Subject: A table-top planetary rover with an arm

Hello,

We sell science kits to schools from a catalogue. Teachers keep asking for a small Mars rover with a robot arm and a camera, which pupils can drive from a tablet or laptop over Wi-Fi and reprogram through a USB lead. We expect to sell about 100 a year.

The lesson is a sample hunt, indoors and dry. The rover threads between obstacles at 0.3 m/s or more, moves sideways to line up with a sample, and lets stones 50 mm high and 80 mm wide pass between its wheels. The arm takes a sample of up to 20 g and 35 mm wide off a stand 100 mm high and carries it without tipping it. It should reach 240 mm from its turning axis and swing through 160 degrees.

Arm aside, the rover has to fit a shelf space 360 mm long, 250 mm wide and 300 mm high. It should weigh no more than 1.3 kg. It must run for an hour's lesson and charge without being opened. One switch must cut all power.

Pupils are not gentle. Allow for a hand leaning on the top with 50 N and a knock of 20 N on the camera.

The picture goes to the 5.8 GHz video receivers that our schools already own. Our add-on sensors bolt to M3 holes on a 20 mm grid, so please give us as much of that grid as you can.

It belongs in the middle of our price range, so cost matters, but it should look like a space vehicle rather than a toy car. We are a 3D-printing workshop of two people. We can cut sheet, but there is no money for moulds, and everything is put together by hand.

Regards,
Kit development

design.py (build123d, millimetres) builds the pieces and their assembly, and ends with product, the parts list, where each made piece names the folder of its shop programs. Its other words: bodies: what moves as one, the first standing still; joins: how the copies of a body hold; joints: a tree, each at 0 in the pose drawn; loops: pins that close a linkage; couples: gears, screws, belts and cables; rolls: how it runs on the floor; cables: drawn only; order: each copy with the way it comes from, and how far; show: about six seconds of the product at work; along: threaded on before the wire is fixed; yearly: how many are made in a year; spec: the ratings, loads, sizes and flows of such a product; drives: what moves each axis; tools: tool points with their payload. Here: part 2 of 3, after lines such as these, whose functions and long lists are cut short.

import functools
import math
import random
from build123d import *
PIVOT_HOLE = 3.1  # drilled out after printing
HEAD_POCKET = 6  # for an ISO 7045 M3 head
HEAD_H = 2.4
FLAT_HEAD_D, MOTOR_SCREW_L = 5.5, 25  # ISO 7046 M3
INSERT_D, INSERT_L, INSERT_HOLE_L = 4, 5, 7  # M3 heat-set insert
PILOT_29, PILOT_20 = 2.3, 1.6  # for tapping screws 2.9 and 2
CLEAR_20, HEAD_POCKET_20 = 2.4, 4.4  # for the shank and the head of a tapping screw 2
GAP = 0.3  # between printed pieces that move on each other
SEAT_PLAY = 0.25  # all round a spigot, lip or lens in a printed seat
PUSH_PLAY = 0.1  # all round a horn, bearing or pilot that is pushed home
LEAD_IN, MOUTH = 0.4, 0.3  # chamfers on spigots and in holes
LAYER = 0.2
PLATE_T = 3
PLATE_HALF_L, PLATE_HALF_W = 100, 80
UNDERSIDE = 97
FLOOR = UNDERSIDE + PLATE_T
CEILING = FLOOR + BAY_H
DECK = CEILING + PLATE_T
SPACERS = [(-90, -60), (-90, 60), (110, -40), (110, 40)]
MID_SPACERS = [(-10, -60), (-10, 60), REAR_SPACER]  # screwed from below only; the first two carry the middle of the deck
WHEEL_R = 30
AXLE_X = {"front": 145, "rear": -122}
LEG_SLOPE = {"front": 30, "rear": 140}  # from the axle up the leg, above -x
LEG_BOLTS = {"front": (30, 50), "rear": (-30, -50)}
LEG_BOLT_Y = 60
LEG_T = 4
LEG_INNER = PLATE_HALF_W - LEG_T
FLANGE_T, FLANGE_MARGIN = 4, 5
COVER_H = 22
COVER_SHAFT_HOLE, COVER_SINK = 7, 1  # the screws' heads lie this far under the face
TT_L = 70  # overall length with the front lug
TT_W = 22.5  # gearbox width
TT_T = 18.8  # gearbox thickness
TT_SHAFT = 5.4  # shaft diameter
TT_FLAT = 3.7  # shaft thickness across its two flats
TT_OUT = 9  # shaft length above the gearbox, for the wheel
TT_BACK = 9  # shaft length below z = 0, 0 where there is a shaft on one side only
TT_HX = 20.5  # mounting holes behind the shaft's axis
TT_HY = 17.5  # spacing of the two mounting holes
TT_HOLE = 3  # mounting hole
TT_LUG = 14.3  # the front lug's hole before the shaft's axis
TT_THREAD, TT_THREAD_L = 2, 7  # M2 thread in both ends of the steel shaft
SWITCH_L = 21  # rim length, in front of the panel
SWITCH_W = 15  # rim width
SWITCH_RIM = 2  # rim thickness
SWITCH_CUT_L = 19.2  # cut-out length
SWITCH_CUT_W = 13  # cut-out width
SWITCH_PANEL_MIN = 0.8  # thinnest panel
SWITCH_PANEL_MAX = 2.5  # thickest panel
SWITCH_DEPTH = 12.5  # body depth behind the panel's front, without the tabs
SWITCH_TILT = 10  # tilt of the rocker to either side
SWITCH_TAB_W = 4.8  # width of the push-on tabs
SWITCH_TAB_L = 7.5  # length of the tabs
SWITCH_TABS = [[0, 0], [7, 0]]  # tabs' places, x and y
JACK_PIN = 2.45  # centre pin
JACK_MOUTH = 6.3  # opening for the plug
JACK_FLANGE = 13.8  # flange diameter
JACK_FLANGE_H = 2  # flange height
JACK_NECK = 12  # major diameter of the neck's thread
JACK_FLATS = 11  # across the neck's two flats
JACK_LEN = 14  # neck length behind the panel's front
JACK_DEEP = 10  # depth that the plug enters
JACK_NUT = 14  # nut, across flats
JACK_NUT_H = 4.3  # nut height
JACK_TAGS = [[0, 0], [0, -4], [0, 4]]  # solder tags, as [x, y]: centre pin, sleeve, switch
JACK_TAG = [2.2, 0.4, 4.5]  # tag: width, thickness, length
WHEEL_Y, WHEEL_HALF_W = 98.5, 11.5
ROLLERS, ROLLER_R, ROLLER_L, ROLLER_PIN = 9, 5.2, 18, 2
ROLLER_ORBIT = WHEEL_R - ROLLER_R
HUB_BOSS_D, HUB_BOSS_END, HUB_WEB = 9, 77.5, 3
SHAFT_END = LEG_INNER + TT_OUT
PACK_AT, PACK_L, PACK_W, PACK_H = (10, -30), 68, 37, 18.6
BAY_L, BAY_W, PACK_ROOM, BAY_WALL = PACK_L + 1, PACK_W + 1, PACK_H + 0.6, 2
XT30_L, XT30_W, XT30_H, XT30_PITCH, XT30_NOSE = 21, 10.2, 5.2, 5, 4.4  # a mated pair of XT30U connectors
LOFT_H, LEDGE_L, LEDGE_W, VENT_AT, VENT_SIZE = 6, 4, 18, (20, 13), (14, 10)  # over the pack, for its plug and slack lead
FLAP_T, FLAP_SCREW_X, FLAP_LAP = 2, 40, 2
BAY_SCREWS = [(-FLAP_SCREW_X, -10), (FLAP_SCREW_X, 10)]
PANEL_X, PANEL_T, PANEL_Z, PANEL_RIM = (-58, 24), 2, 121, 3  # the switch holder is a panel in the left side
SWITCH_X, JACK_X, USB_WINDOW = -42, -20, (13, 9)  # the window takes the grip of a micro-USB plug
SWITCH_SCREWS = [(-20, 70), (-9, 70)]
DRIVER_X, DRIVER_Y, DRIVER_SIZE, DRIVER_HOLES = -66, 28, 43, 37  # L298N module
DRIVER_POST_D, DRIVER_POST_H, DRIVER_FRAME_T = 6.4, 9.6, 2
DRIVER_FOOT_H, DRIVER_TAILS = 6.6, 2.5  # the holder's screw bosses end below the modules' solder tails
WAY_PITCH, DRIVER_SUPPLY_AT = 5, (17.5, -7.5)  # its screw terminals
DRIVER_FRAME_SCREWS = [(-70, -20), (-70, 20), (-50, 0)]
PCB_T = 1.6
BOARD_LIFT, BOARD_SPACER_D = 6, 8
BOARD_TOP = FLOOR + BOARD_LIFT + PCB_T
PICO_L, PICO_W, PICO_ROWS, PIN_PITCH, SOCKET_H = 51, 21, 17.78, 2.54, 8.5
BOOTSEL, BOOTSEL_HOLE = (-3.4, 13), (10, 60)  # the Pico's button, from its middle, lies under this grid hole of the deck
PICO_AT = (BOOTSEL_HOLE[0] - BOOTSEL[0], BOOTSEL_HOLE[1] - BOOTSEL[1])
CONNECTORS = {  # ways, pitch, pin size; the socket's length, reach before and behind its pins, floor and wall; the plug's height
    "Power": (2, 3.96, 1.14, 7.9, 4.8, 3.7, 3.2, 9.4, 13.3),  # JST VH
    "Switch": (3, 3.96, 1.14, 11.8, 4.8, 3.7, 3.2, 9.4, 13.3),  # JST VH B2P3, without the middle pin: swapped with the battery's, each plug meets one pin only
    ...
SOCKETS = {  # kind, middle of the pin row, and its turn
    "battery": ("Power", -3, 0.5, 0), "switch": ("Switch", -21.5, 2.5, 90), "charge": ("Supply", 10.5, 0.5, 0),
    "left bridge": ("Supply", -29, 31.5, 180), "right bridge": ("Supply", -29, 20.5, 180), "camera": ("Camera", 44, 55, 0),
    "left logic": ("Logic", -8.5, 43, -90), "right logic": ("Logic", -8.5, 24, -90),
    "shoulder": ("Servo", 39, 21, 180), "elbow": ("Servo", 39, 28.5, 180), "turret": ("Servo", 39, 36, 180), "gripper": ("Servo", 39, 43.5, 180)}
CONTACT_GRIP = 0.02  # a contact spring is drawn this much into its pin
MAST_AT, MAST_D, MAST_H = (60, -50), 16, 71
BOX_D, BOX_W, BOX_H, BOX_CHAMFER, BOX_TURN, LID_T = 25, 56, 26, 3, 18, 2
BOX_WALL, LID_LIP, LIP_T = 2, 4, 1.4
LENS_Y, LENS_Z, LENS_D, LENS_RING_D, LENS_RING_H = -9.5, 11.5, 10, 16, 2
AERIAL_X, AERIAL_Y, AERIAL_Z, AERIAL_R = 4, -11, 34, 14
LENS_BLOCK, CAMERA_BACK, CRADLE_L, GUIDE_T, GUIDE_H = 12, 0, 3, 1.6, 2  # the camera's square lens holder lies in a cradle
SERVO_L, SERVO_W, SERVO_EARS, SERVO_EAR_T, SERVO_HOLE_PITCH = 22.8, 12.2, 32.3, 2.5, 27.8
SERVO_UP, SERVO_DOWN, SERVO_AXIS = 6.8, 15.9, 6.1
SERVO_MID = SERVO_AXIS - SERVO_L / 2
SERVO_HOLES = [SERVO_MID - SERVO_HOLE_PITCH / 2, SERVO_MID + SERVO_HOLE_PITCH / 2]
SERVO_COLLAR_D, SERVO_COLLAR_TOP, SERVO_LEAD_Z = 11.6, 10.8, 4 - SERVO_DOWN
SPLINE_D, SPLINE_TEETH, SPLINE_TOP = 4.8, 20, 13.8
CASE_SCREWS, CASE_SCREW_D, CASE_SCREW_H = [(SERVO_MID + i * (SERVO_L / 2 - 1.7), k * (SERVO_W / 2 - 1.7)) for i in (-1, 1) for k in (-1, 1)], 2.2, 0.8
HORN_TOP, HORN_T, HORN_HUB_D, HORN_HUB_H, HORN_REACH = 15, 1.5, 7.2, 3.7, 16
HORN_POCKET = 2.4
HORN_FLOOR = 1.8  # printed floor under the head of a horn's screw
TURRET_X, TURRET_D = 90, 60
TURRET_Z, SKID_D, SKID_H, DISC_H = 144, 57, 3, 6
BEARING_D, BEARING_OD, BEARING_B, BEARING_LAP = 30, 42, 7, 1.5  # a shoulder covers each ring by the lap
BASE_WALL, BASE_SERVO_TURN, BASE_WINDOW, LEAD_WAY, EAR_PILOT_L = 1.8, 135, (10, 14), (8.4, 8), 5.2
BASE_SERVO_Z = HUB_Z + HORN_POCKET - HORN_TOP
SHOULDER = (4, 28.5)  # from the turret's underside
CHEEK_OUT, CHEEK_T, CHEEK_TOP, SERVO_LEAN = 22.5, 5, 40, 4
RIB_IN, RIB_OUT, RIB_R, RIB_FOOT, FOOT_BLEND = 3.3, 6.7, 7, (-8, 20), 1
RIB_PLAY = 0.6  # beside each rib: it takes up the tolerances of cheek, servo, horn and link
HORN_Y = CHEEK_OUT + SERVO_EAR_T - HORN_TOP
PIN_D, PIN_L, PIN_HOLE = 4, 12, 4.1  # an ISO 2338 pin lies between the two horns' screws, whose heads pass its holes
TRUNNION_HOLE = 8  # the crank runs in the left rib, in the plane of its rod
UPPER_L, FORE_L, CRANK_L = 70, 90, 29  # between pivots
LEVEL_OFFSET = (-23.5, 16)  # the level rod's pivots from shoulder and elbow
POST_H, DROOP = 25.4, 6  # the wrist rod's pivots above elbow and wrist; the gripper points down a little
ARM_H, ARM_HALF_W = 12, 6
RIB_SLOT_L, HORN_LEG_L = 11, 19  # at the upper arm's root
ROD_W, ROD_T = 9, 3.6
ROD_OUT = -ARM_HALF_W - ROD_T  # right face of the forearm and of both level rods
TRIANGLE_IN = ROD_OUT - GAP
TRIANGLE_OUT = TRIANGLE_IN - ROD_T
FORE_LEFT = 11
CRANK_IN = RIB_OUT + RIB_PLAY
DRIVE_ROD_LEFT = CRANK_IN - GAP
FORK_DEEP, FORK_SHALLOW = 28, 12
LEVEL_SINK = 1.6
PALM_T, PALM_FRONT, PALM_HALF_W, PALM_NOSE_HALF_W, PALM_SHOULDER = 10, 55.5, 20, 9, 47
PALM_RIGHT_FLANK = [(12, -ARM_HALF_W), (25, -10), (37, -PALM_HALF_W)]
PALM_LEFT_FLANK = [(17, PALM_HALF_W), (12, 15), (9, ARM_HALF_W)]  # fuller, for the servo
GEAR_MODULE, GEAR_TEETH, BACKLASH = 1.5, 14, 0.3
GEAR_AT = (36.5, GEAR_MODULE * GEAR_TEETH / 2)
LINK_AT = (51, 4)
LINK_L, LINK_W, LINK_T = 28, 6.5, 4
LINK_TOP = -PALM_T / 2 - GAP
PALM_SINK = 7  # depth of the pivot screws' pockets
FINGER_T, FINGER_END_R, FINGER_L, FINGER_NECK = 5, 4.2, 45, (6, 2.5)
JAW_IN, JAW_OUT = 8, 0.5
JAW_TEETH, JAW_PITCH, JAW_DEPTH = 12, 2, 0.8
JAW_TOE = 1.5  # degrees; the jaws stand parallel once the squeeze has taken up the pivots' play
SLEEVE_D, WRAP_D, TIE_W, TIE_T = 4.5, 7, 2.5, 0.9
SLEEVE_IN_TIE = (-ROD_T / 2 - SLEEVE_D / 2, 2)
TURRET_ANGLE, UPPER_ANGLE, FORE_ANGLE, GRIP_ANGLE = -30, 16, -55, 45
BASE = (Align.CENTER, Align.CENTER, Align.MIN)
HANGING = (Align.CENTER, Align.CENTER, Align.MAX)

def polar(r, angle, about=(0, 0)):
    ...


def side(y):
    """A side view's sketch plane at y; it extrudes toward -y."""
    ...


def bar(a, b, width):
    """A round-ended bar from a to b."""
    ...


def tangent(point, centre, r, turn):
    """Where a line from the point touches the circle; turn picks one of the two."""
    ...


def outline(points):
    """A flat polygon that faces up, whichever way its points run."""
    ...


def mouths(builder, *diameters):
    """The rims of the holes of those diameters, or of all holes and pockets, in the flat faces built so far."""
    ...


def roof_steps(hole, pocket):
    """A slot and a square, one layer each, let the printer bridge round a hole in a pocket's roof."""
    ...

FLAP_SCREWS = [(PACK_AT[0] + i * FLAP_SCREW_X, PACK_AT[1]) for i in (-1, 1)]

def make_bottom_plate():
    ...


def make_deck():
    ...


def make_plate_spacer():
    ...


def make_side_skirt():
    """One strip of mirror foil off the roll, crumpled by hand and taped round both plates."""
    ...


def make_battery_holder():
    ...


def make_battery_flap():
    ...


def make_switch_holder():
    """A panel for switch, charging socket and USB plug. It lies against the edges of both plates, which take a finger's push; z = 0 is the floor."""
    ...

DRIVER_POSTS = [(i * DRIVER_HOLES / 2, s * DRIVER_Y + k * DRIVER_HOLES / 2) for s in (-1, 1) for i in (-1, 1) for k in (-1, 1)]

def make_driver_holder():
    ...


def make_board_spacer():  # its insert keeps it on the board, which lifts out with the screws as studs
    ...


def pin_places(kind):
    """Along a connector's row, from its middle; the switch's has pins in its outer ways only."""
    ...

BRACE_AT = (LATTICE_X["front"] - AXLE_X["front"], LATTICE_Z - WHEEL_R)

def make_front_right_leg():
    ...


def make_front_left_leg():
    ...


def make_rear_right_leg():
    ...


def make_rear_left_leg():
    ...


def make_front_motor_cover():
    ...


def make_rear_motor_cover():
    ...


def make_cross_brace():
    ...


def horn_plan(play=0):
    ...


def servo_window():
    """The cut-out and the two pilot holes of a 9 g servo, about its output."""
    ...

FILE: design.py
def make_upper_arm():
    out, r, fork, step = -HORN_Y - HORN_POCKET, ARM_H / 2, RIB_SLOT_L, HORN_LEG_L
    end, w, tongue = UPPER_L + r, ARM_HALF_W, RIB_IN - RIB_PLAY
    with BuildPart() as arm:
        with BuildSketch(side(w)):
            add(bar((0, 0), (UPPER_L, 0), ARM_H))
            Circle(CLEAR_20 / 2, mode=Mode.SUBTRACT)
            with Locations((UPPER_L, 0)):
                Circle(PIVOT_HOLE / 2, mode=Mode.SUBTRACT)
        extrude(amount=w - out)
        with BuildSketch(side(w)):  # for the pin, and down to the seat of the horn's screw
            Circle(PIN_HOLE / 2)
        extrude(amount=w + HORN_Y - HORN_FLOOR, mode=Mode.SUBTRACT)
        with BuildSketch():  # seen from above: the horn's leg and a tongue straddle the right rib
            add(outline([(-r, out), (step, out), (step + 4, -w), (end, -w), (end, w), (fork, w), (fork, tongue), (-r, tongue),
                         (-r, -tongue), (fork, -tongue), (fork, -CRANK_IN), (-r, -CRANK_IN)]))
        extrude(amount=r, both=True, mode=Mode.INTERSECT)
        with BuildSketch(side(-HORN_Y)):
            add(horn_plan(PUSH_PLAY))
        extrude(amount=HORN_POCKET, mode=Mode.SUBTRACT)
        chamfer(mouths(arm, PIVOT_HOLE, PIN_HOLE), MOUTH)
        chamfer(arm.faces().sort_by(Axis.Y)[0].inner_wires().edges(), MOUTH)
    return arm.part


def make_crank():
    out = HORN_Y + HORN_POCKET
    with BuildPart() as crank:
        with BuildSketch(side(out)):
            Circle(ARM_H / 2)
            with Locations((CRANK_L, 0)):
                Circle(ROD_W / 2)
            lean = math.degrees(math.acos((ARM_H - ROD_W) / 2 / CRANK_L))
            add(outline([polar(ARM_H / 2, -lean), polar(ROD_W / 2, -lean, (CRANK_L, 0)), polar(ROD_W / 2, lean, (CRANK_L, 0)), polar(ARM_H / 2, lean)]))
            with Locations((CRANK_L, 0)):
                Circle(PIVOT_HOLE / 2, mode=Mode.SUBTRACT)
        extrude(amount=out - CRANK_IN)
        with BuildSketch(side(CRANK_IN)):  # a hollow trunnion runs in the left rib and carries the pin's end
            Circle(TRUNNION_HOLE / 2 - PUSH_PLAY)
        extrude(amount=CRANK_IN - RIB_IN - LAYER)
        chamfer(crank.faces().sort_by(Axis.Y)[0].edges(), MOUTH)
        with BuildSketch(side(HORN_Y - HORN_FLOOR)):
            Circle(PIN_HOLE / 2)
        extrude(amount=HORN_Y, mode=Mode.SUBTRACT)
        with BuildSketch(side(out)):
            add(horn_plan(PUSH_PLAY))
        extrude(amount=HORN_POCKET, mode=Mode.SUBTRACT)
        chamfer(mouths(crank), MOUTH)
        Cylinder(CLEAR_20 / 2, 2 * out, rotation=(90, 0, 0), mode=Mode.SUBTRACT)
        add(Pos(Y=HORN_Y) * Rot(X=90) * Rot(Z=90) * roof_steps(CLEAR_20, HORN_HUB_D + 2 * PUSH_PLAY), mode=Mode.SUBTRACT)
        with BuildSketch(side(out)):  # pocket for the pivot screw's head
            with Locations((CRANK_L, 0)):
                Circle(HEAD_POCKET / 2)
        extrude(amount=out - FORE_LEFT, mode=Mode.SUBTRACT)
        add(Pos(CRANK_L, FORE_LEFT) * Rot(X=90) * roof_steps(PIVOT_HOLE, HEAD_POCKET), mode=Mode.SUBTRACT)
    return crank.part


def rod(length):
    """Its middle plane is y = 0."""
    with BuildPart() as link:
        with BuildSketch(Plane.XZ):
            add(bar((0, 0), (length, 0), ROD_W))
            with Locations((0, 0), (length, 0)):
                Circle(PIVOT_HOLE / 2, mode=Mode.SUBTRACT)
        extrude(amount=ROD_T / 2, both=True)
        chamfer(mouths(link), MOUTH)
    return link.part


def make_drive_rod():
    return rod(UPPER_L)


def make_wrist_rod():
    return rod(FORE_L)


def make_level_rod():
    with BuildPart() as link:
        add(rod(UPPER_L))
        with BuildSketch(Plane.XZ):  # a boss reaches out to the cheek
            Circle(ROD_W / 2)
            Circle(PIVOT_HOLE / 2, mode=Mode.SUBTRACT)
        extrude(amount=CHEEK_OUT - CHEEK_T + ROD_OUT + ROD_T / 2 - GAP)
        chamfer(mouths(link, PIVOT_HOLE), MOUTH)
        with BuildSketch(side(ROD_T / 2)):
            Circle(HEAD_POCKET / 2)
        extrude(amount=LEVEL_SINK, mode=Mode.SUBTRACT)
        add(Pos(Y=ROD_T / 2 - LEVEL_SINK) * Rot(X=90) * roof_steps(PIVOT_HOLE, HEAD_POCKET), mode=Mode.SUBTRACT)
    return link.part


POST_OFFSET = polar(POST_H, 90 - DROOP)


def make_triangle():
    eyes = [(0, 0), POST_OFFSET, LEVEL_OFFSET]
    with BuildPart() as triangle:
        with BuildSketch(side(TRIANGLE_IN)):
            for k in range(3):
                add(bar(eyes[k - 1], eyes[k], ROD_W))
            with Locations(*eyes):
                Circle(PIVOT_HOLE / 2, mode=Mode.SUBTRACT)
        extrude(amount=ROD_T)
        chamfer(mouths(triangle, PIVOT_HOLE), MOUTH)
    return triangle.part


def make_forearm():
    r, slot = ARM_H / 2, ARM_HALF_W + GAP
    with BuildPart() as arm:
        with BuildSketch(side(FORE_LEFT)):
            add(bar((0, 0), (FORE_L, 0), ARM_H))
        extrude(amount=FORE_LEFT - ROD_OUT)
        with BuildSketch(side(slot)):  # forks; their floors slant to clear the upper arm and the gripper's post
            add(outline([(-r, -r), (FORK_DEEP, -r), (FORK_SHALLOW, r), (-r, r)]))
            add(outline([(FORE_L + r, -r), (FORE_L - FORK_SHALLOW, -r), (FORE_L - FORK_DEEP, r), (FORE_L + r, r)]))
        extrude(amount=2 * slot, mode=Mode.SUBTRACT)
        with BuildSketch(side(FORE_LEFT)):  # tail for the drive rod
            add(bar((-CRANK_L, 0), (0, 0), ARM_H))
        extrude(amount=FORE_LEFT - CRANK_IN)
        with BuildSketch(side(FORE_LEFT)):
            with Locations((-CRANK_L, 0), (0, 0), (FORE_L, 0)):
                Circle(PIVOT_HOLE / 2)
        extrude(amount=FORE_LEFT - ROD_OUT, mode=Mode.SUBTRACT)
        chamfer(mouths(arm), MOUTH)
    return arm.part


PALM_PIVOTS = [(GEAR_AT[0], -GEAR_AT[1]), LINK_AT, (LINK_AT[0], -LINK_AT[1])]
POST_IN = -2


def make_palm():
    h, w = PALM_T / 2, ARM_HALF_W
    with BuildPart() as palm:
        with BuildSketch():
            nose = [(PALM_SHOULDER, -PALM_HALF_W), (PALM_FRONT, -PALM_NOSE_HALF_W), (PALM_FRONT, PALM_NOSE_HALF_W), (PALM_SHOULDER, PALM_HALF_W)]
            add(outline([(0, -w), *PALM_RIGHT_FLANK, *nose, *PALM_LEFT_FLANK, (0, w)]))
        extrude(amount=h, both=True)
        Cylinder(h, 2 * w, rotation=(90, 0, 0))
        with BuildSketch(side(POST_IN)):  # post for the wrist rod
            add(bar((0, 0), (0, POST_H), ROD_W))
            add(outline([(0, h), (11, h), (ROD_W / 2, h + 7), (0, h + 7)]))
        extrude(amount=w - GAP + POST_IN)
        with BuildSketch(Plane.XZ):
            with Locations((0, 0), (0, POST_H)):
                Circle(PIVOT_HOLE / 2)
        extrude(amount=w, both=True, mode=Mode.SUBTRACT)
        with BuildSketch():
            with Locations(GEAR_AT):
                add(servo_window())
            with Locations(*PALM_PIVOTS):
                Circle(PIVOT_HOLE / 2)
        extrude(amount=h, both=True, mode=Mode.SUBTRACT)
        with Locations(*[(x, y, h) for x, y in PALM_PIVOTS]):
            Cylinder(HEAD_POCKET / 2, PALM_SINK, align=HANGING, mode=Mode.SUBTRACT)
        chamfer(mouths(palm, PIVOT_HOLE, HEAD_POCKET), MOUTH)
    return palm.part


def gear_link_plan(phase):
    """An involute gear, 20 degrees, with the link along x; phase is in tooth pitches."""
    pitch_r = GEAR_MODULE * GEAR_TEETH / 2
    base_r, tip_r, root_r = pitch_r * math.cos(math.radians(20)), pitch_r + GEAR_MODULE, pitch_r - 1.25 * GEAR_MODULE
    involute = lambda r: math.degrees(math.tan(a := math.acos(base_r / r)) - a)
    half = lambda r: 90 / GEAR_TEETH - math.degrees(BACKLASH / 4 / pitch_r) + involute(pitch_r) - involute(r)
    radii = [base_r + (tip_r - base_r) * k / 4 for k in range(5)]
    with BuildSketch() as tooth:
        with BuildLine():
            flanks = [Spline(*[polar(r, s * half(r)) for r in radii]) for s in (-1, 1)]
            Line(flanks[0] @ 1, flanks[1] @ 1)
            Polyline(flanks[1] @ 0, polar(root_r - 0.5, half(base_r)), polar(root_r - 0.5, -half(base_r)), flanks[0] @ 0)
        make_face()
    with BuildSketch() as sketch:
        Circle(root_r)
        for k in range(GEAR_TEETH):
            if 28 < (angle := (k + phase) * 360 / GEAR_TEETH) < 332:
                add(tooth.sketch, rotation=angle)
        add(bar((0, 0), (LINK_L, 0), LINK_W))
        with Locations((LINK_L, 0)):
            Circle(PIVOT_HOLE / 2, mode=Mode.SUBTRACT)
    return sketch.sketch


def make_drive_gear():
    with BuildPart() as gear:
        extrude(gear_link_plan(0), LINK_T)
        extrude(Pos(Z=HORN_FLOOR) * horn_plan(PUSH_PLAY), LINK_T, mode=Mode.SUBTRACT)
        Cylinder(CLEAR_20 / 2, LINK_T, align=BASE, mode=Mode.SUBTRACT)
        chamfer(mouths(gear, PIVOT_HOLE, CLEAR_20), MOUTH)
    return gear.part


def make_idler_gear():
    with BuildPart() as gear:
        extrude(gear_link_plan(0.5), LINK_T)
        Cylinder(PIVOT_HOLE / 2, LINK_T, align=BASE, mode=Mode.SUBTRACT)
        chamfer(mouths(gear), MOUTH)
    return gear.part


def make_finger_link():
    with BuildPart() as link:
        with BuildSketch():
            add(bar((0, 0), (LINK_L, 0), LINK_W))
            with Locations((0, 0), (LINK_L, 0)):
                Circle(PIVOT_HOLE / 2, mode=Mode.SUBTRACT)
        extrude(amount=LINK_T)
        chamfer(mouths(link), MOUTH)
    return link.part


FINGER_HEEL = (GEAR_AT[0] - LINK_AT[0], GEAR_AT[1] - LINK_AT[1])


def make_left_finger():
    """Its origin is the pivot of the plain link."""
    toe = math.tan(math.radians(JAW_TOE))
    teeth = [(FINGER_L - k * JAW_PITCH / 2, k * JAW_PITCH / 2 * toe + JAW_DEPTH * (k % 2) - JAW_IN) for k in range(2 * JAW_TEETH)]
    with BuildPart() as finger:
        with BuildSketch():
            add(bar(FINGER_HEEL, (0, 0), 2 * FINGER_END_R))
            add(outline([(0, FINGER_END_R), FINGER_NECK, (FINGER_L, JAW_OUT), *teeth, (0, -FINGER_END_R)]))
        extrude(amount=FINGER_T)
        with Locations((*FINGER_HEEL, FINGER_T), (0, 0, FINGER_T)):
            CounterBoreHole(PIVOT_HOLE / 2, HEAD_POCKET / 2 - 0.1, HEAD_H)
        chamfer(mouths(finger, PIVOT_HOLE), MOUTH)
    return finger.part


def make_right_finger():
    return mirror(make_left_finger(), Plane.XZ)


# ---------------------------------------------------------------- bought units

def flatted(play=0):
    """Section of the TT motor's shaft."""
    with BuildSketch() as sketch:
        Circle(TT_SHAFT / 2 + play)
        Rectangle(TT_FLAT + 2 * play, 2 * TT_SHAFT, mode=Mode.INTERSECT)
    return sketch.sketch


def make_tt_gearbox():
    with BuildPart() as box:
        with Locations((-7.5, 0, TT_T / 2)):
            Box(37.6, TT_W, TT_T)
        fillet(box.edges().filter_by(Axis.Z).group_by(Axis.X)[-1], 5)
        fillet(box.edges().filter_by(Axis.Z).group_by(Axis.X)[0], 1.5)
        chamfer(box.faces().sort_by(Axis.Z)[-1].edges() + box.faces().sort_by(Axis.Z)[0].edges(), 0.5)
        with BuildSketch(Plane.XY.offset(TT_T / 2 + 2)):
            with Locations((-7.5, 0)):
                Rectangle(50, 50)
                RectangleRounded(37, TT_W - 0.6, 4.7, mode=Mode.SUBTRACT)
        extrude(amount=0.3, mode=Mode.SUBTRACT)  # parting line of the two halves
        with Locations((TT_LUG - 3, 0, TT_T / 2)):
            Box(6, 5.4, 3)  # front lug
        with Locations((TT_LUG, 0, TT_T / 2)):
            Cylinder(2.7, 3)
            Cylinder(TT_HOLE / 2, 4, mode=Mode.SUBTRACT)
        with Locations((0, 0, TT_T)):
            Cylinder(4.5, 0.8)  # ring round the shaft
        with Locations((-11, 0, -1)):
            Cylinder(2, 2)  # locating peg
        with Locations((-16, TT_W / 2 - 0.1, TT_T / 2), (-16, 0.1 - TT_W / 2, TT_T / 2)):
            Box(2, 1.8, 3)  # hooks for the strap
        with Locations((-TT_HX, TT_HY / 2, 0), (-TT_HX, -TT_HY / 2, 0)):
            Cylinder(TT_HOLE / 2, 3 * TT_T, mode=Mode.SUBTRACT)
        Cylinder(TT_SHAFT / 2 + 0.1, 3 * TT_T, mode=Mode.SUBTRACT)
    return box.part


def make_tt_motor():
    end = TT_LUG + 2.7 - TT_L + 1  # inside the strap
    with BuildPart() as motor:
        with BuildSketch(Plane.YZ.offset(-26.3)):
            Circle(10.1)
            Rectangle(21, 15.1, mode=Mode.INTERSECT)
        extrude(amount=end + 28.3)
        with BuildSketch(Plane.YZ.offset(end + 2)):
            Circle(5)  # rear bearing
        extrude(amount=-1)
        with Locations((end + 4, 0, 8.2), (end + 4, 0, -8.2)):
            Box(0.4, 2.2, 2)  # solder tabs
    return motor.part.moved(Location((0, 0, TT_T / 2)))


def make_tt_strap():
    end = TT_LUG + 2.7 - TT_L
    with BuildPart() as strap:
        with Locations(((end - 14) / 2, 0, TT_T / 2)):
            Box(-14 - end, TT_W + 1.8, 5.4)
        with Locations((end + 31, 0, TT_T / 2)):
            Box(60, TT_W + 0.2, 6, mode=Mode.SUBTRACT)
        with Locations((-16, 0, TT_T / 2)):
            Box(2.4, TT_W + 4, 3.4, mode=Mode.SUBTRACT)  # windows that catch the hooks
    return strap.part


def make_tt_shaft():
    with BuildPart() as shaft:
        with BuildSketch(Plane.XY.offset(-TT_BACK)):
            Circle(TT_SHAFT / 2)
            Rectangle(TT_FLAT, TT_SHAFT, mode=Mode.INTERSECT)
        extrude(amount=TT_BACK + TT_T + TT_OUT)
        with Locations((0, 0, TT_T / 2)):
            Cylinder(TT_SHAFT / 2, TT_T - 1)  # round in its bearings
        with Locations((0, 0, TT_T + TT_OUT), (0, 0, -TT_BACK)):
            Cylinder(TT_THREAD / 2, 2 * TT_THREAD_L, mode=Mode.SUBTRACT)  # for the wheel's screw
    return shaft.part


def roller_place(hand, k):
    """In the wheel, whose axle is z and whose outer face is +z; roller 0 lies on +x."""
    return Rot(Z=k * 360 / ROLLERS) * Pos(X=ROLLER_ORBIT) * Rot(X=45 * hand)


def roller_profile(s):
    """The barrel's radius that keeps the wheel round."""
    return ROLLER_R - s * s / (2 * (WHEEL_R + ROLLER_ORBIT))


def make_roller():
    end = ROLLER_L / 2
    with BuildPart() as roller:
        with BuildSketch(Plane.XZ) as section:
            with BuildLine():
                ThreePointArc((roller_profile(end), -end), (ROLLER_R, 0), (roller_profile(end), end))
                Polyline((roller_profile(end), end), (ROLLER_PIN / 2 + 0.05, end), (ROLLER_PIN / 2 + 0.05, -end), (roller_profile(end), -end))
            make_face()
            chamfer(section.vertices().group_by(Axis.X)[-1], 0.6)
        revolve(axis=Axis.Z)
    return roller.part


@functools.cache
def wheel_hub():
    w, seat, boss = WHEEL_HALF_W, SHAFT_END - WHEEL_Y, HUB_BOSS_END - WHEEL_Y
    with BuildPart() as lobe:  # a faceted ear that holds one end of a roller's pin
        ConvexPolyhedron([(16.5, 0, w), (27.2, -0.6, w), (23.2, 6.2, 9.3), (23.2, -6.6, 9.3), (28.7, -0.6, 10), (28.2, 2.2, 8.6), (28.4, -3.6, 7.2),
                          (27.8, -1.8, 4.6), (21, -2.5, 3), (23.2, -6.6, 6.5), (16.5, 0, 5)])
    lobe_turn = -18
    with BuildPart() as hub:
        with BuildSketch(Plane.XZ):
            add(outline([(0, boss), (HUB_BOSS_D / 2, boss), (HUB_BOSS_D / 2, -7), (12.5, -7), (14, -w), (16, -w), (24.5, -9.2), (24.5, -7.6), (18.5, -5.5),
                         (18.5, 5.5), (24.5, 7.6), (24.5, 9.2), (16, w), (14.3, w), (13.3, w - 1.2), (11.5, w - 1.6), (11.5, 5), (3.4, 5), (3.4, w - 2), (0, w - 2)]))
        revolve(axis=Axis.Z)
        with PolarLocations(0, ROLLERS, lobe_turn):
            add(lobe.part)
        with PolarLocations(0, ROLLERS, -lobe_turn):
            add(lobe.part, rotation=(180, 0, 0))
        with Locations((0, 0, 5)):
            with PolarLocations(7.5, 12):
                Box(8.6, 0.8, 2.6, align=BASE)  # ribs in the recess
            with PolarLocations(10.8, 6, 15):
                Box(1.8, 3, 4.4, align=BASE)
        with Locations(*[roller_place(1, k) for k in range(ROLLERS)]):
            Cylinder(ROLLER_R + 0.3, ROLLER_L + 0.4, mode=Mode.SUBTRACT)
            Cylinder(ROLLER_PIN / 2, ROLLER_L + 1.4)
        with Locations((0, 0, -w)):
            with PolarLocations(16.5, 3, 20):
                Cylinder(1.7, 5, align=BASE, mode=Mode.SUBTRACT)  # screw wells of the two halves
        extrude(Pos(Z=boss) * flatted(0.03), seat - boss, mode=Mode.SUBTRACT)
        Cylinder(1.2, 4 * w, mode=Mode.SUBTRACT)
        with Locations((0, 0, seat + HUB_WEB)):
            Cylinder(2.3, 2 * w, align=BASE, mode=Mode.SUBTRACT)
    return hub.part


def make_wheel_hub_a():
    return wheel_hub()


def make_wheel_hub_b():
    return mirror(wheel_hub(), Plane.XZ)


def spline_plan():
    return outline([polar(SPLINE_D / 2 - 0.2 * (k % 2), k * 180 / SPLINE_TEETH) for k in range(2 * SPLINE_TEETH)])


def make_servo_case():
    with BuildPart() as case:
        with BuildSketch(Plane.XY.offset(-SERVO_DOWN)):
            with Locations((SERVO_MID, 0)):
                RectangleRounded(SERVO_L, SERVO_W, 0.6)
        extrude(amount=SERVO_UP + SERVO_DOWN)
        with BuildSketch(Plane.XY.offset(3.6), Plane.XY.offset(-10.2)):  # seams of lid and floor
            with Locations((SERVO_MID, 0)):
                Rectangle(SERVO_L + 1, SERVO_W + 1)
                Rectangle(SERVO_L - 0.5, SERVO_W - 0.5, mode=Mode.SUBTRACT)
        extrude(amount=0.25, mode=Mode.SUBTRACT)
        with BuildSketch():
            with Locations((SERVO_MID, 0)):
                RectangleRounded(SERVO_EARS, SERVO_W, 1)
            with Locations(*[(x, 0) for x in SERVO_HOLES]):
                Circle(1.1, mode=Mode.SUBTRACT)
            with Locations((SERVO_MID, 0)), GridLocations(SERVO_EARS, 0, 2, 1):
                Rectangle(SERVO_EARS - SERVO_HOLE_PITCH, 1, mode=Mode.SUBTRACT)  # the ears are slit
        extrude(amount=SERVO_EAR_T)
        with BuildSketch(Plane.XY.offset(SERVO_UP)):
            Circle(SERVO_COLLAR_D / 2)
            with Locations((-6.6, 0)):
                Circle(2.8)
        extrude(amount=SERVO_COLLAR_TOP - SERVO_UP)
        with Locations((0, 0, SERVO_COLLAR_TOP)):
            Cylinder(SPLINE_D / 2 + 0.05, 4, align=HANGING, mode=Mode.SUBTRACT)
        with Locations(*[(x, y, -SERVO_DOWN) for x, y in CASE_SCREWS]):
            Cylinder(CASE_SCREW_D / 2 + 0.1, CASE_SCREW_H, align=BASE, mode=Mode.SUBTRACT)  # the case screws' wells
        with Locations((SERVO_AXIS, 0, SERVO_LEAD_Z)):
            Box(3, 4, 1.7, mode=Mode.SUBTRACT)  # where the lead comes out
    return case.part


def make_servo_case_screw():
    with BuildPart() as head:
        Cylinder(CASE_SCREW_D / 2, CASE_SCREW_H, align=BASE)
        fillet(head.edges().sort_by(Axis.Z)[-1], CASE_SCREW_H / 2)
        with Locations((0, 0, CASE_SCREW_H)), PolarLocations(0, 2, angular_range=180):
            Box(1.2, 0.3, CASE_SCREW_H / 2, align=HANGING, mode=Mode.SUBTRACT)
    return head.part


def make_servo_output():
    with BuildPart() as output:
        with Locations((0, 0, SERVO_COLLAR_TOP + 0.3)):
            Cylinder(SPLINE_D / 2, 4.3, align=HANGING)
        extrude(Pos(Z=SERVO_COLLAR_TOP) * spline_plan(), SPLINE_TOP - SERVO_COLLAR_TOP - MOUTH)
        with Locations((0, 0, SPLINE_TOP)):
            Cone(SPLINE_D / 2 - MOUTH, SPLINE_D / 2 - 2 * MOUTH, MOUTH, align=HANGING)  # lead-in
            Cylinder(PILOT_20 / 2, 5, align=HANGING, mode=Mode.SUBTRACT)
    return output.part


def make_servo_horn():
    with BuildPart() as horn:
        extrude(Pos(Z=HORN_TOP - HORN_T) * horn_plan(), HORN_T)
        with Locations((0, 0, HORN_TOP)):
            Cylinder(HORN_HUB_D / 2, HORN_HUB_H, align=HANGING)
            Cylinder(1.1, HORN_HUB_H, align=HANGING, mode=Mode.SUBTRACT)
            with Locations(*[(6 + 2 * k, 0) for k in range(5)]):
                Cylinder(0.5, HORN_T, align=HANGING, mode=Mode.SUBTRACT)
        extrude(Pos(Z=SERVO_COLLAR_TOP) * spline_plan(), SPLINE_TOP - SERVO_COLLAR_TOP, mode=Mode.SUBTRACT)
    return horn.part


def bearing_ring(outer):
    split, r = BEARING_D / 2 + 2.1, BEARING_OD / 2
    with BuildPart() as ring:
        with BuildSketch(Plane.XZ) as section:
            with Locations((r - 2.1 if outer else BEARING_D / 2, 0)):
                Rectangle(2.1, BEARING_B, align=(Align.MIN, Align.MIN))
            chamfer(section.vertices().group_by(Axis.X)[-1 if outer else 0], MOUTH)
            if outer:
                with Locations((split + 0.05, BEARING_B / 2)):
                    Rectangle(r - split - 1, BEARING_B - 0.8, align=(Align.MIN, Align.CENTER))
        revolve(axis=Axis.Z)
    return ring.part


def make_camera():
    """In the camera box's coordinates."""
    with BuildPart() as camera:
        with Locations((AERIAL_X, LENS_Y, LENS_Z)):
            with Locations((0, 2, 0), (-3.5, 2, 0)):
                Box(1, 20, 14)  # camera board and transmitter board
            with Locations((-1.75, 2, -5)):
                Box(3, 12, 2.5)
            with Locations((-5, 7, 2)):
                Box(2.4, 7, 9)  # channel display
            with Locations((0.5, 0, 0)):
                Box(BOX_D / 2 - BOX_WALL - AERIAL_X - 0.5, LENS_BLOCK, LENS_BLOCK, align=(Align.MIN, Align.CENTER, Align.CENTER))
            Cylinder(LENS_D / 2, BOX_D / 2 + LENS_RING_H - AERIAL_X, rotation=(0, 90, 0), align=BASE)
        with Locations((BOX_D / 2 + LENS_RING_H, LENS_Y, LENS_Z)):
            Cone(4, 2.2, 1.2, rotation=(0, -90, 0), align=BASE, mode=Mode.SUBTRACT)
            with Locations((-3, 0, 0)):
                Sphere(2.6, rotation=(0, 90, 0))  # front lens
        with Locations((AERIAL_X, AERIAL_Y, LENS_Z + 6.5)):
            Cylinder(1.1, AERIAL_Z - LENS_Z - 7.5, align=BASE)  # coaxial stem
    return camera.part


def make_aerial():
    wire, span = 0.4, 100
    with BuildPart() as leaf:
        with BuildSketch(Plane.XZ):
            with Locations((AERIAL_R, 0)):
                Circle(wire)
        revolve(axis=Axis.Z, revolution_arc=span)
        for angle in (0, span):
            with Locations(Rot(Z=angle)):
                Cylinder(wire - 0.02, AERIAL_R, rotation=(0, 90, 0), align=BASE)
                with Locations((AERIAL_R, 0, 0)):
                    Sphere(wire + 0.1)
    with BuildPart() as aerial:
        with Locations((0, 0, -1)):
            Cylinder(1.3, 4, align=BASE)
        with PolarLocations(0, 4, 25):
            add(leaf.part, rotation=(52, 0, 0))
    return aerial.part


def make_battery_pack():
    with BuildPart() as pack:
        with BuildSketch(Plane.YZ):
            with Locations((0, PACK_H / 2)):
                SlotOverall(PACK_W, PACK_H)
        extrude(amount=PACK_L / 2, both=True)
        fillet(pack.faces().filter_by(Axis.X).edges(), 1.5)
    return pack.part


def xt30_half(shroud):
    """One half of a mated pair that lies along x; the other's nose goes into the shrouded one, at +x."""
    way = 1 if shroud else -1
    with BuildPart() as half:
        with BuildSketch(Plane.YZ):
            Rectangle(XT30_W, XT30_H)
            chamfer(vertices().group_by(Axis.X)[0], 1.2)  # these two corners key it
        extrude(amount=way * XT30_L / 2)
        with BuildSketch(Plane.YZ):
            RectangleRounded(XT30_W - 1.8, XT30_H - 1.6, 1)
        extrude(amount=XT30_NOSE, mode=Mode.SUBTRACT if shroud else Mode.ADD)
        with Locations(*[(way * XT30_L / 2, s * XT30_PITCH / 2, 0) for s in (-1, 1)]):
            Cylinder(1.1, 4, rotation=(0, 90, 0), mode=Mode.SUBTRACT)  # solder cups
    return half.part


def make_switch_housing():
    with BuildPart() as housing:
        with Locations((0, 0, SWITCH_RIM / 2)):
            Box(SWITCH_L, SWITCH_W, SWITCH_RIM)
        fillet(housing.edges().filter_by(Axis.Z), 1)
        chamfer(housing.faces().sort_by(Axis.Z)[-1].edges(), 0.5)
        with Locations((0, 0, -SWITCH_DEPTH / 2)):
            Box(SWITCH_CUT_L - 0.3, SWITCH_CUT_W - 0.3, SWITCH_DEPTH)
        with BuildSketch(Plane.XZ):  # snap wedges at both ends; their slopes take every panel thickness
            end = SWITCH_CUT_L / 2 - 0.2
            Polygon((end, -SWITCH_PANEL_MIN), (end + 0.75, -SWITCH_PANEL_MAX - 0.4), (end, -SWITCH_DEPTH * 0.65), align=None)
            mirror(about=Plane.YZ)
        extrude(amount=SWITCH_CUT_W * 0.22, both=True)
        with Locations((0, 0, -2.5 - SWITCH_L / 10)):  # well for the rocker
            Box(SWITCH_CUT_L - 2.3, SWITCH_CUT_W - 1.7, SWITCH_L, align=(Align.CENTER, Align.CENTER, Align.MIN), mode=Mode.SUBTRACT)
        with Locations(Location((0, 0, SWITCH_RIM / 2), (90, 0, 0))):
            Cylinder(0.65, SWITCH_CUT_W - 0.8, mode=Mode.SUBTRACT)  # the rocker's pivots snap in here
        with Locations(*[(x, y, -SWITCH_DEPTH - SWITCH_TAB_L / 2) for x, y in SWITCH_TABS]):
            Box(0.8, SWITCH_TAB_W, SWITCH_TAB_L)
        with Locations(*[Location((x, y, -SWITCH_DEPTH - SWITCH_TAB_L * 0.6), (0, 90, 0)) for x, y in SWITCH_TABS]):
            Cylinder(SWITCH_TAB_W / 7, 2, mode=Mode.SUBTRACT)
    return housing.part


def make_switch_rocker():
    r, slope = SWITCH_CUT_L / 2 - 1.3, math.tan(math.radians(SWITCH_TILT))
    top = SWITCH_RIM / 2 + 0.3  # height of the V's bottom above the pivot
    with BuildPart() as level:
        with BuildSketch(Plane.XZ):
            Circle(r)
            Polygon((0, top), (r, top + r * slope), (r, -2), (-r, -2), (-r, top + r * slope), align=None, mode=Mode.INTERSECT)
        extrude(amount=SWITCH_CUT_W / 2 - 1, both=True)
        with Locations(Location((0, 0, 0), (90, 0, 0))):
            Cylinder(0.6, SWITCH_CUT_W - 0.9)
        with BuildSketch(Plane(Location((0.55 * r, 0, top + 0.55 * r * slope), (0, -SWITCH_TILT, 0)))):
            Rectangle(r * 0.4, 0.6)  # I: on
        extrude(amount=-0.2, mode=Mode.SUBTRACT)
        with BuildSketch(Plane(Location((-0.55 * r, 0, top + 0.55 * r * slope), (0, SWITCH_TILT, 0)))):
            Circle(r * 0.2)  # O: off
            Circle(r * 0.2 - 0.5, mode=Mode.SUBTRACT)
        extrude(amount=-0.2, mode=Mode.SUBTRACT)
    with BuildPart() as rocker:
        with Locations(Location((0, 0, SWITCH_RIM / 2), (0, -SWITCH_TILT, 0))):
            add(level.part)
    return rocker.part

def make_jack_body():
    with BuildPart() as body:
        Cylinder(JACK_NECK / 2, JACK_LEN, align=HANGING)
        Box(JACK_NECK, JACK_FLATS, 2 * JACK_LEN, mode=Mode.INTERSECT)  # two flats keep it from turning
        Cylinder(JACK_FLANGE / 2, JACK_FLANGE_H, align=BASE)
        chamfer(body.edges().group_by(Axis.Z)[-1], 0.5)
        with Locations((0, 0, JACK_FLANGE_H)):
            Cylinder(JACK_MOUTH / 2, JACK_DEEP, align=HANGING, mode=Mode.SUBTRACT)
    return body.part


def make_jack_metal():
    wide, thick, long = JACK_TAG
    with BuildPart() as metal:
        with Locations((0, 0, JACK_FLANGE_H - JACK_DEEP)):
            Cylinder(JACK_PIN / 2, JACK_DEEP - 1, align=BASE)
        fillet(metal.edges().group_by(Axis.Z)[-1], 0.3 * JACK_PIN)
        for x, y in JACK_TAGS:
            with Locations((x, y, -JACK_LEN - long / 2)):
                Box(wide, thick, long)
            with Locations(Location((x, y, -JACK_LEN - 0.65 * long), (90, 0, 0))):
                Cylinder(0.28 * wide, 2, mode=Mode.SUBTRACT)  # wire eye
    return metal.part


def make_jack_nut():
    with BuildPart() as nut:
        with BuildSketch(Plane.XY.offset(-PANEL_T)):
            RegularPolygon(JACK_NUT / 2, 6, major_radius=False, rotation=30)
            Circle(JACK_NECK / 2 + 0.02, mode=Mode.SUBTRACT)
        extrude(amount=-JACK_NUT_H)
    return nut.part


TERMINAL_Z = PCB_T + 3.5


def make_driver_board():
    with BuildPart() as board:
        with BuildSketch():
            RectangleRounded(DRIVER_SIZE, DRIVER_SIZE, 1.5)
            with GridLocations(DRIVER_HOLES, DRIVER_HOLES, 2, 2):
                Circle(1.6, mode=Mode.SUBTRACT)
        extrude(amount=PCB_T)
        with Locations((-3.3, 0, 0)), GridLocations(5, 0, 2, 1):
            Box(1, 19, DRIVER_TAILS, align=HANGING)
    return board.part


def make_driver_heat_sink():
    with BuildPart() as sink:
        with Locations((-13.5, 0, PCB_T)):
            Box(16, 23, 24, align=BASE)
            with Locations((-1.5, 0, 0)), GridLocations(0, 4.4, 1, 5):
                Box(13, 3, 24, align=BASE, mode=Mode.SUBTRACT)
            with Locations((10.2, 0, 0)):
                Box(4.4, 20, 19, align=BASE)  # L298N
        with Locations((6, -5, PCB_T), (6, 5, PCB_T)):
            Cylinder(4, 10, align=BASE)  # capacitors
        with Locations((18, 7.5, PCB_T)):
            Box(2.5, 15, 8.5, align=BASE)
        with Locations((5, 0, PCB_T)):
            Box(16, 5, 2.3, align=BASE)  # regulator and diodes
        with Locations((15, 3, PCB_T)):
            Box(5, 4, 2.3, align=BASE)
    return sink.part


def screw_terminal(ways):
    """Its wire mouths face +x."""
    with BuildPart() as terminal:
        Box(7.5, ways * WAY_PITCH, 10, align=BASE)
        with Locations((0, 0, 10)), GridLocations(0, WAY_PITCH, 1, ways):
            Cylinder(1.8, 2, align=HANGING, mode=Mode.SUBTRACT)
        with Locations((3.75, 0, TERMINAL_Z - PCB_T)), GridLocations(0, WAY_PITCH, 1, ways):
            Box(8, 2.8, 2.8, mode=Mode.SUBTRACT)
    return terminal.part


def make_pin_socket():
    with BuildPart() as socket:
        Box(20 * PIN_PITCH, PIN_PITCH, SOCKET_H, align=BASE)
        with Locations((0, 0, SOCKET_H)), GridLocations(PIN_PITCH, 0, 20, 1):
            Box(0.64 - CONTACT_GRIP, 0.64 - CONTACT_GRIP, 6.5, align=HANGING, mode=Mode.SUBTRACT)
    return socket.part


def wire_socket(kind):
    """An upright header; the plug's rib runs in the slot of its back wall."""
    _, _, pin, length, before, behind, floor, wall, _ = CONNECTORS[kind]
    shroud = 0.8 if kind in ("Supply", "Camera", "Logic") else -1
    with BuildPart() as socket:
        with Locations((0, (behind - before) / 2, 0)):
            Box(length, before + behind, wall, align=BASE)
        with Locations((0, behind - 0.8, floor)):
            Box(length - 2 * shroud, before + behind - 0.8 - shroud, wall, align=(Align.CENTER, Align.MAX, Align.MIN), mode=Mode.SUBTRACT)
            Box(2, 3, wall, align=BASE, mode=Mode.SUBTRACT)
        with Locations((0, 0, floor)), Locations(*pin_places(kind)):
            Box(pin, pin, wall - floor - 0.6, align=BASE)
    return socket.part


def wire_plug(kind):
    """In its socket's coordinates."""
    ways, pitch, pin, length, before, behind, floor, wall, height = CONNECTORS[kind]
    width = length - 1.8 if kind in ("Supply", "Camera", "Logic") else length
    with BuildPart() as plug:
        with Locations((0, behind - 0.9, floor)):
            Box(width, before + behind - 1.8, height, align=(Align.CENTER, Align.MAX, Align.MIN))
            Box(1.8, 1.6, height, align=BASE)
        with Locations((0, 0, floor)), Locations(*pin_places(kind)):
            Box(pin - CONTACT_GRIP, pin - CONTACT_GRIP, wall - floor, align=BASE, mode=Mode.SUBTRACT)
        with Locations((0, 0, floor + height)), GridLocations(pitch, 0, ways, 1):
            Box(0.8 * pitch, 0.8 * pitch, 1.5, align=HANGING, mode=Mode.SUBTRACT)
    return plug.part


def make_pico():
    """Raspberry Pi Pico W with its headers; z = 0 is the top of the sockets, and the USB socket is at +y."""
    with BuildPart() as pico:
        with GridLocations(PICO_ROWS, 0, 2, 1):
            Box(PIN_PITCH, 20 * PIN_PITCH, 2.5, align=BASE)
            with GridLocations(0, PIN_PITCH, 1, 20):
                Box(0.64, 0.64, 6, align=HANGING)
        with Locations((0, 0, 2.5)):
            Box(PICO_W, PICO_L, 1, align=BASE)
        for place, size in (((0, 24), (8, 5.6, 2.7)), ((0, 1), (7, 7, 0.9)), ((0, -13), (12, 10, 1.7)), (BOOTSEL, (3.2, 4.2, 2.5))):  # USB, RP2040, radio, button
            with Locations((*place, 3.5)):
                Box(*size, align=BASE)
    return pico.part


def make_cable_tie():
    """Round a rod, which runs along x, and the sleeve on its right face; the sleeve slides in it, and takes slack from span to span."""
    r = SLEEVE_D / 2 + SEAT_PLAY
    with BuildSketch() as bundle:
        corners = [(-ROD_T / 2, -ROD_W / 2), (ROD_T / 2, -ROD_W / 2), (ROD_T / 2, ROD_W / 2), (-ROD_T / 2, ROD_W / 2)]
        add(outline([*corners, tangent(corners[3], SLEEVE_IN_TIE, r, 1), tangent(corners[0], SLEEVE_IN_TIE, r, -1)]))
        with Locations(SLEEVE_IN_TIE):
            Circle(r)
    with BuildPart() as tie:
        with BuildSketch(Plane.YZ):
            add(offset(bundle.sketch, TIE_T, mode=Mode.PRIVATE))
            add(bundle.sketch, mode=Mode.SUBTRACT)
        extrude(amount=TIE_W / 2, both=True)
        with Locations((0, -ROD_T / 2 - 1, ROD_W / 2 + 0.3)):
            Box(4.5, 4.5, 3.4, align=BASE)
    return tie.part


@functools.cache
def screw(d, length, head_d, head_h, pointed=False):
    """Pan head with a cross recess; the shank points to -z."""
    tip = (0.1 * d, -length, 0.8 * d) if pointed else (0.38 * d, -length, 0.12 * d)
    with BuildPart() as part:
        with BuildSketch(Plane.XZ):
            with BuildLine():
                Polyline((0.28 * head_d, head_h), (0, head_h), (0, -length), tip[:2], (d / 2, tip[2] - length), (d / 2, 0), (head_d / 2, 0), (head_d / 2, 0.45 * head_h))
                TangentArc((head_d / 2, 0.45 * head_h), (0.28 * head_d, head_h), tangent=(-0.1, 1))
            make_face()
        revolve(axis=Axis.Z)
        with Locations((0, 0, head_h)):
            Box(0.5 * head_d, 0.12 * head_d, 0.6 * head_h, align=HANGING, mode=Mode.SUBTRACT)
            Box(0.12 * head_d, 0.5 * head_d, 0.6 * head_h, align=HANGING, mode=Mode.SUBTRACT)
    return part.part


def m3(length):
    return screw(3, length, 5.6, HEAD_H)


def tapping(d, length):
    return screw(d, length, round(1.9 * d, 1), round(0.83 * d, 1), True)


def make_mast_screw():
    """ISO 4762 M3 x 12."""
    with BuildPart() as part:
        Cylinder(1.5, 12, align=HANGING)
        Cylinder(2.75, 3, align=BASE)
        chamfer([part.edges().sort_by(Axis.Z)[k] for k in (0, -1)], MOUTH)
        with BuildSketch(Plane.XY.offset(3)):
            RegularPolygon(1.25, 6, major_radius=False)
        extrude(amount=-1.6, mode=Mode.SUBTRACT)
    return part.part


def make_motor_screw():
    """Countersunk head with a cross recess; z = 0 is its top."""
    r = FLAT_HEAD_D / 2
    with BuildPart() as part:
        with BuildSketch(Plane.XZ):
            add(outline([(0, 0), (r, 0), (1.5, 1.5 - r), (1.5, 0.3 - MOTOR_SCREW_L), (1.2, -MOTOR_SCREW_L), (0, -MOTOR_SCREW_L)]))
        revolve(axis=Axis.Z)
        with PolarLocations(0, 2, angular_range=180):
            Box(2.8, 0.7, 1, align=HANGING, mode=Mode.SUBTRACT)
    return part.part


def make_lock_nut():
    with BuildPart() as nut:
        with BuildSketch():
            RegularPolygon(2.75, 6, major_radius=False)
        extrude(amount=2.4)
        with Locations((0, 0, 2.4)):
            Cone(2.6, 2.2, 1.6, align=BASE)
        Cylinder(1.5, 4, align=BASE, mode=Mode.SUBTRACT)
    return nut.part


def heat_set_insert(length):
    with BuildPart() as insert:
        Cylinder(INSERT_D / 2, length, align=HANGING)
        Cylinder(1.5, length, align=HANGING, mode=Mode.SUBTRACT)
    return insert.part


def make_shoulder_pin():
    with BuildPart() as pin:
        Cylinder(PIN_D / 2, PIN_L, align=BASE)
        chamfer(pin.edges().filter_by(GeomType.CIRCLE), 0.3)
    return pin.part


# ---------------------------------------------------------------- places

DOWN, RIGHT, LEFT = Rot(X=180), Rot(X=90), Rot(X=-90)  # turn +z to -z, to -y and to +y
CORNERS = [("front", -1), ("front", 1), ("rear", -1), ("rear", 1)]  # -1 is the right side
HANDS = [1, -1, -1, 1]  # wheels of one hand stand diagonally; at the ground the rollers' axles lie across the lines to the rover's middle


def raised(angle):
    """Turns +x up toward +z."""
    return Rot(Y=-angle)


def at(point, y=0):
    """A point of a side view."""
    return Pos(point[0], y, point[1])


AXLES = [Pos(AXLE_X[end], 0, WHEEL_R) for end, _ in CORNERS]
MOTORS = [axle * Pos(Y=s * (LEG_INNER - TT_T)) * raised(-LEG_SLOPE[end]) * (LEFT if s > 0 else RIGHT) for axle, (end, s) in zip(AXLES, CORNERS)]
WHEELS = [axle * Pos(Y=s * WHEEL_Y) * raised(-90) * (LEFT if s > 0 else RIGHT) for axle, (_, s) in zip(AXLES, CORNERS)]
ROLLER_PLACES = [wheel * roller_place(hand, k) for wheel, hand in zip(WHEELS, HANDS) for k in range(ROLLERS)]
BRACE = AXLES[0] * at(BRACE_AT) * raised(-LEG_SLOPE["front"])
SPACER_ENDS = [*[Pos(*p, FLOOR) * DOWN for p in SPACERS + MID_SPACERS], *[Pos(*p, CEILING) for p in SPACERS]]
LEG_BOLT_PLACES = [(x, s * LEG_BOLT_Y) for end, s in CORNERS for x in LEG_BOLTS[end]]
DRIVERS = [Pos(DRIVER_X, s * DRIVER_Y, FLOOR + DRIVER_POST_H) for s in (-1, 1)]
TERMINALS = [driver * Pos(3, s * 17.5, PCB_T) * Rot(Z=s * 90) for driver in DRIVERS for s in (-1, 1)]
BOARD = Pos(Z=FLOOR + BOARD_LIFT)
SOCKET_AT = {name: Pos(x, y, BOARD_TOP) * Rot(Z=turn) for name, (_, x, y, turn) in SOCKETS.items()}
SOCKET_PLACES = {kind: [place for name, place in SOCKET_AT.items() if SOCKETS[name][0] == kind] for kind in CONNECTORS}
PICO = Pos(*PICO_AT, BOARD_TOP)
SWITCH, JACK = [Pos(x, PLATE_HALF_W + PANEL_T, PANEL_Z) * LEFT for x in (SWITCH_X, JACK_X)]
CAMERA = Pos(*MAST_AT, DECK + MAST_H) * Rot(Z=BOX_TURN)
PACK_PLUG = Pos(*PACK_AT, FLOOR + PACK_ROOM + LOFT_H - XT30_H / 2) * Rot(Z=180)
HOLDER_SCREWS = [*[(PACK_AT[0] + x, PACK_AT[1] + y) for x, y in BAY_SCREWS], *SWITCH_SCREWS, *DRIVER_FRAME_SCREWS]

TURRET = Pos(TURRET_X, 0, TURRET_Z) * Rot(Z=TURRET_ANGLE)
SHOULDER_PIVOT = TURRET * at(SHOULDER)
ELBOW_PIVOT = SHOULDER_PIVOT * at(polar(UPPER_L, UPPER_ANGLE))
WRIST_PIVOT = ELBOW_PIVOT * at(polar(FORE_L, FORE_ANGLE))
CRANK_PIVOT, TAIL_PIVOT = [p * at(polar(-CRANK_L, FORE_ANGLE)) for p in (SHOULDER_PIVOT, ELBOW_PIVOT)]
CHEEK_PIVOT, REAR_PIVOT = [p * at(LEVEL_OFFSET) for p in (SHOULDER_PIVOT, ELBOW_PIVOT)]
TOP_PIVOT, POST_PIVOT = [p * at(POST_OFFSET) for p in (ELBOW_PIVOT, WRIST_PIVOT)]
LEVEL_ROD = CHEEK_PIVOT * Pos(Y=ROD_OUT + ROD_T / 2) * raised(UPPER_ANGLE)
WRIST_ROD = TOP_PIVOT * Pos(Y=ROD_OUT + ROD_T / 2) * raised(FORE_ANGLE)
PALM = WRIST_PIVOT * raised(-DROOP)
GEARS, LINKS = [[PALM * Pos(x, s * y, LINK_TOP - LINK_T) * Rot(Z=s * GRIP_ANGLE) for s in (1, -1)] for x, y in (GEAR_AT, LINK_AT)]
FINGERS = [link * Pos(LINK_L, 0, LINK_T + GAP) * Rot(Z=-s * GRIP_ANGLE) for link, s in zip(LINKS, (1, -1))]
FINGER_PIVOTS = [p * Pos(X=LINK_L) for p in (*GEARS, *LINKS)]
SERVO_MOUNTS = [Pos(TURRET_X, 0, BASE_SERVO_Z), SHOULDER_PIVOT * Pos(Y=-CHEEK_OUT - SERVO_EAR_T), SHOULDER_PIVOT * Pos(Y=CHEEK_OUT + SERVO_EAR_T), PALM * Pos(*GEAR_AT, PALM_T / 2 + SERVO_EAR_T)]
SERVOS = [mount * turn for mount, turn in zip(SERVO_MOUNTS, (Rot(Z=BASE_SERVO_TURN), raised(90 - SERVO_LEAN) * LEFT, raised(90 - SERVO_LEAN) * RIGHT, DOWN))]
HORNS = [mount * turn for mount, turn in zip(SERVO_MOUNTS, (Rot(Z=TURRET_ANGLE), raised(UPPER_ANGLE) * LEFT, raised(FORE_ANGLE + 180) * RIGHT, Rot(Z=GRIP_ANGLE) * DOWN))]
SERVO_SCREWS = [*[SERVOS[0] * Pos(x, 0, SERVO_EAR_T) for x in SERVO_HOLES], *[place * Pos(X=x) * DOWN for place in SERVOS[1:] for x in SERVO_HOLES]]
TIE_ANGLE = math.degrees(math.atan2(-LEVEL_OFFSET[1], -LEVEL_OFFSET[0]))
TIES = [LEVEL_ROD * Pos(X=17), REAR_PIVOT * Pos(Y=TRIANGLE_IN - ROD_T / 2) * raised(TIE_ANGLE) * Pos(X=14), WRIST_ROD * Pos(X=FORE_L - 14)]
ARM_PIVOTS = [  # pivot, y of the head's seat, y of the nut's seat
    (REAR_PIVOT, -ARM_HALF_W, TRIANGLE_OUT), (TOP_PIVOT, -ARM_HALF_W, TRIANGLE_OUT), (POST_PIVOT, POST_IN, ROD_OUT),
    (CRANK_PIVOT, FORE_LEFT, DRIVE_ROD_LEFT - ROD_T), (TAIL_PIVOT, FORE_LEFT, DRIVE_ROD_LEFT - ROD_T),
    (CHEEK_PIVOT, -ARM_HALF_W - LEVEL_SINK, -CHEEK_OUT), (ELBOW_PIVOT, FORE_LEFT, TRIANGLE_OUT), (WRIST_PIVOT, FORE_LEFT, ROD_OUT)]
ARM_SCREWS = [pivot * Pos(Y=head) * LEFT for pivot, head, _ in ARM_PIVOTS]
GRIPPER_SCREWS = [*[PALM * Pos(x, y, PALM_T / 2 - PALM_SINK) for x, y in PALM_PIVOTS], *[p * Pos(Z=LINK_T + GAP + FINGER_T - HEAD_H) for p in FINGER_PIVOTS]]
GRIPPER_NUTS = [p * DOWN for p in (GEARS[1], *LINKS, *FINGER_PIVOTS)]

if __name__ == "__main__":
    front_cover, rear_cover, mast_screw = make_front_motor_cover(), make_rear_motor_cover(), make_mast_screw()
    gearbox, motor, strap, shaft, motor_screw = make_tt_gearbox(), make_tt_motor(), make_tt_strap(), make_tt_shaft(), make_motor_screw()
    hub_a, hub_b, roller, nut, insert = make_wheel_hub_a(), make_wheel_hub_b(), make_roller(), make_lock_nut(), heat_set_insert(INSERT_L)
    spacer, board_spacer, socket, link, tie = make_plate_spacer(), make_board_spacer(), make_pin_socket(), make_finger_link(), make_cable_tie()
    driver, heat_sink, motor_terminal, supply_terminal = make_driver_board(), make_driver_heat_sink(), screw_terminal(2), screw_terminal(3)
    sockets, plugs = [{kind: build(kind) for kind in CONNECTORS} for build in (wire_socket, wire_plug)]
    case, case_screw, output, horn = make_servo_case(), make_servo_case_screw(), make_servo_output(), make_servo_horn()
    assembly = Compound(children=[
        Pos(Z=UNDERSIDE) * make_bottom_plate(),  # Bottom plate-1
        Pos(Z=CEILING) * make_deck(),  # Deck-1
        Pos(Z=UNDERSIDE) * make_side_skirt(),  # Side skirt-1
        *[Pos(*p, FLOOR) * spacer for p in SPACERS + MID_SPACERS],  # Plate spacer
        *[place * insert for place in SPACER_ENDS],  # Spacer insert
        *[place * Pos(Z=PLATE_T) * m3(8) for place in SPACER_ENDS],  # Spacer screw
        AXLES[0] * make_front_right_leg(),  # Front right leg-1
        AXLES[1] * make_front_left_leg(),  # Front left leg-1
        AXLES[2] * make_rear_right_leg(),  # Rear right leg-1
        AXLES[3] * make_rear_left_leg(),  # Rear left leg-1
        *[Pos(*p, FLOOR) * m3(12) for p in LEG_BOLT_PLACES],  # Leg screw
        *[Pos(*p, UNDERSIDE - FLANGE_T) * DOWN * nut for p in LEG_BOLT_PLACES],  # Leg nut
        BRACE * make_cross_brace(),  # Cross brace-1
        *[BRACE * turn * Pos(Z=LEG_INNER) * insert for turn in (RIGHT, LEFT)],  # Brace insert
        *[BRACE * turn * Pos(Z=PLATE_HALF_W) * m3(10) for turn in (RIGHT, LEFT)],  # Brace screw
        *[place * front_cover for place in MOTORS[:2]],  # Front motor cover
        *[place * rear_cover for place in MOTORS[2:]],  # Rear motor cover
        *[place * gearbox for place in MOTORS],  # Gearbox
        *[place * motor for place in MOTORS],  # Motor
        *[place * strap for place in MOTORS],  # Motor strap
        *[place * Pos(Z=LEG_INNER - TT_T - WHEEL_Y) * shaft for place in WHEELS],  # Motor shaft
        *[place * Pos(-TT_HX, s * TT_HY / 2, TT_T - COVER_H + COVER_SINK) * DOWN * motor_screw for place in MOTORS for s in (-1, 1)],  # Motor screw
        *[place * Pos(-TT_HX, s * TT_HY / 2, TT_T + LEG_T) * heat_set_insert(LEG_T) for place in MOTORS for s in (-1, 1)],  # Leg insert
        *[place * hub_a for place, hand in zip(WHEELS, HANDS) if hand > 0],  # Wheel hub A
        *[place * hub_b for place, hand in zip(WHEELS, HANDS) if hand < 0],  # Wheel hub B
        *[place * roller for place in ROLLER_PLACES],  # Roller
        *[place * Pos(Z=SHAFT_END + HUB_WEB - WHEEL_Y) * screw(TT_THREAD, 8, 4, 1.6) for place in WHEELS],  # Wheel screw
        Pos(*PACK_AT, FLOOR) * make_battery_holder(),  # Battery holder-1
        Pos(*PACK_AT, FLOOR) * make_battery_pack(),  # Battery pack-1
        PACK_PLUG * xt30_half(shroud=False),  # Pack plug-1
        PACK_PLUG * xt30_half(shroud=True),  # Pack socket-1
        Pos(*PACK_AT, UNDERSIDE - FLAP_T) * make_battery_flap(),  # Battery flap-1
        *[Pos(*p, FLOOR) * DOWN * insert for p in FLAP_SCREWS],  # Flap insert
        *[Pos(*p, UNDERSIDE - FLAP_T) * DOWN * m3(10) for p in FLAP_SCREWS],  # Flap screw
        Pos(0, PLATE_HALF_W, FLOOR) * make_switch_holder(),  # Switch holder-1
        SWITCH * make_switch_housing(),  # Switch housing-1
        SWITCH * make_switch_rocker(),  # Switch rocker-1
        JACK * make_jack_body(),  # Charge socket-1
        JACK * make_jack_metal(),  # Charge socket contacts-1
        JACK * make_jack_nut(),  # Charge socket nut-1
        Pos(DRIVER_X, 0, FLOOR) * make_driver_holder(),  # Driver holder-1
        *[place * driver for place in DRIVERS],  # Driver board
        *[place * heat_sink for place in DRIVERS],  # Driver heat sink
        *[place * motor_terminal for place in TERMINALS],  # Motor terminal
        *[place * Pos(*DRIVER_SUPPLY_AT, PCB_T) * supply_terminal for place in DRIVERS],  # Supply terminal
        *[Pos(DRIVER_X + x, y, FLOOR + DRIVER_POST_H + PCB_T) * tapping(2.9, 9.5) for x, y in DRIVER_POSTS],  # Driver screw
        *[Pos(*p, UNDERSIDE) * DOWN * tapping(2.9, 9.5) for p in HOLDER_SCREWS],  # Holder screw
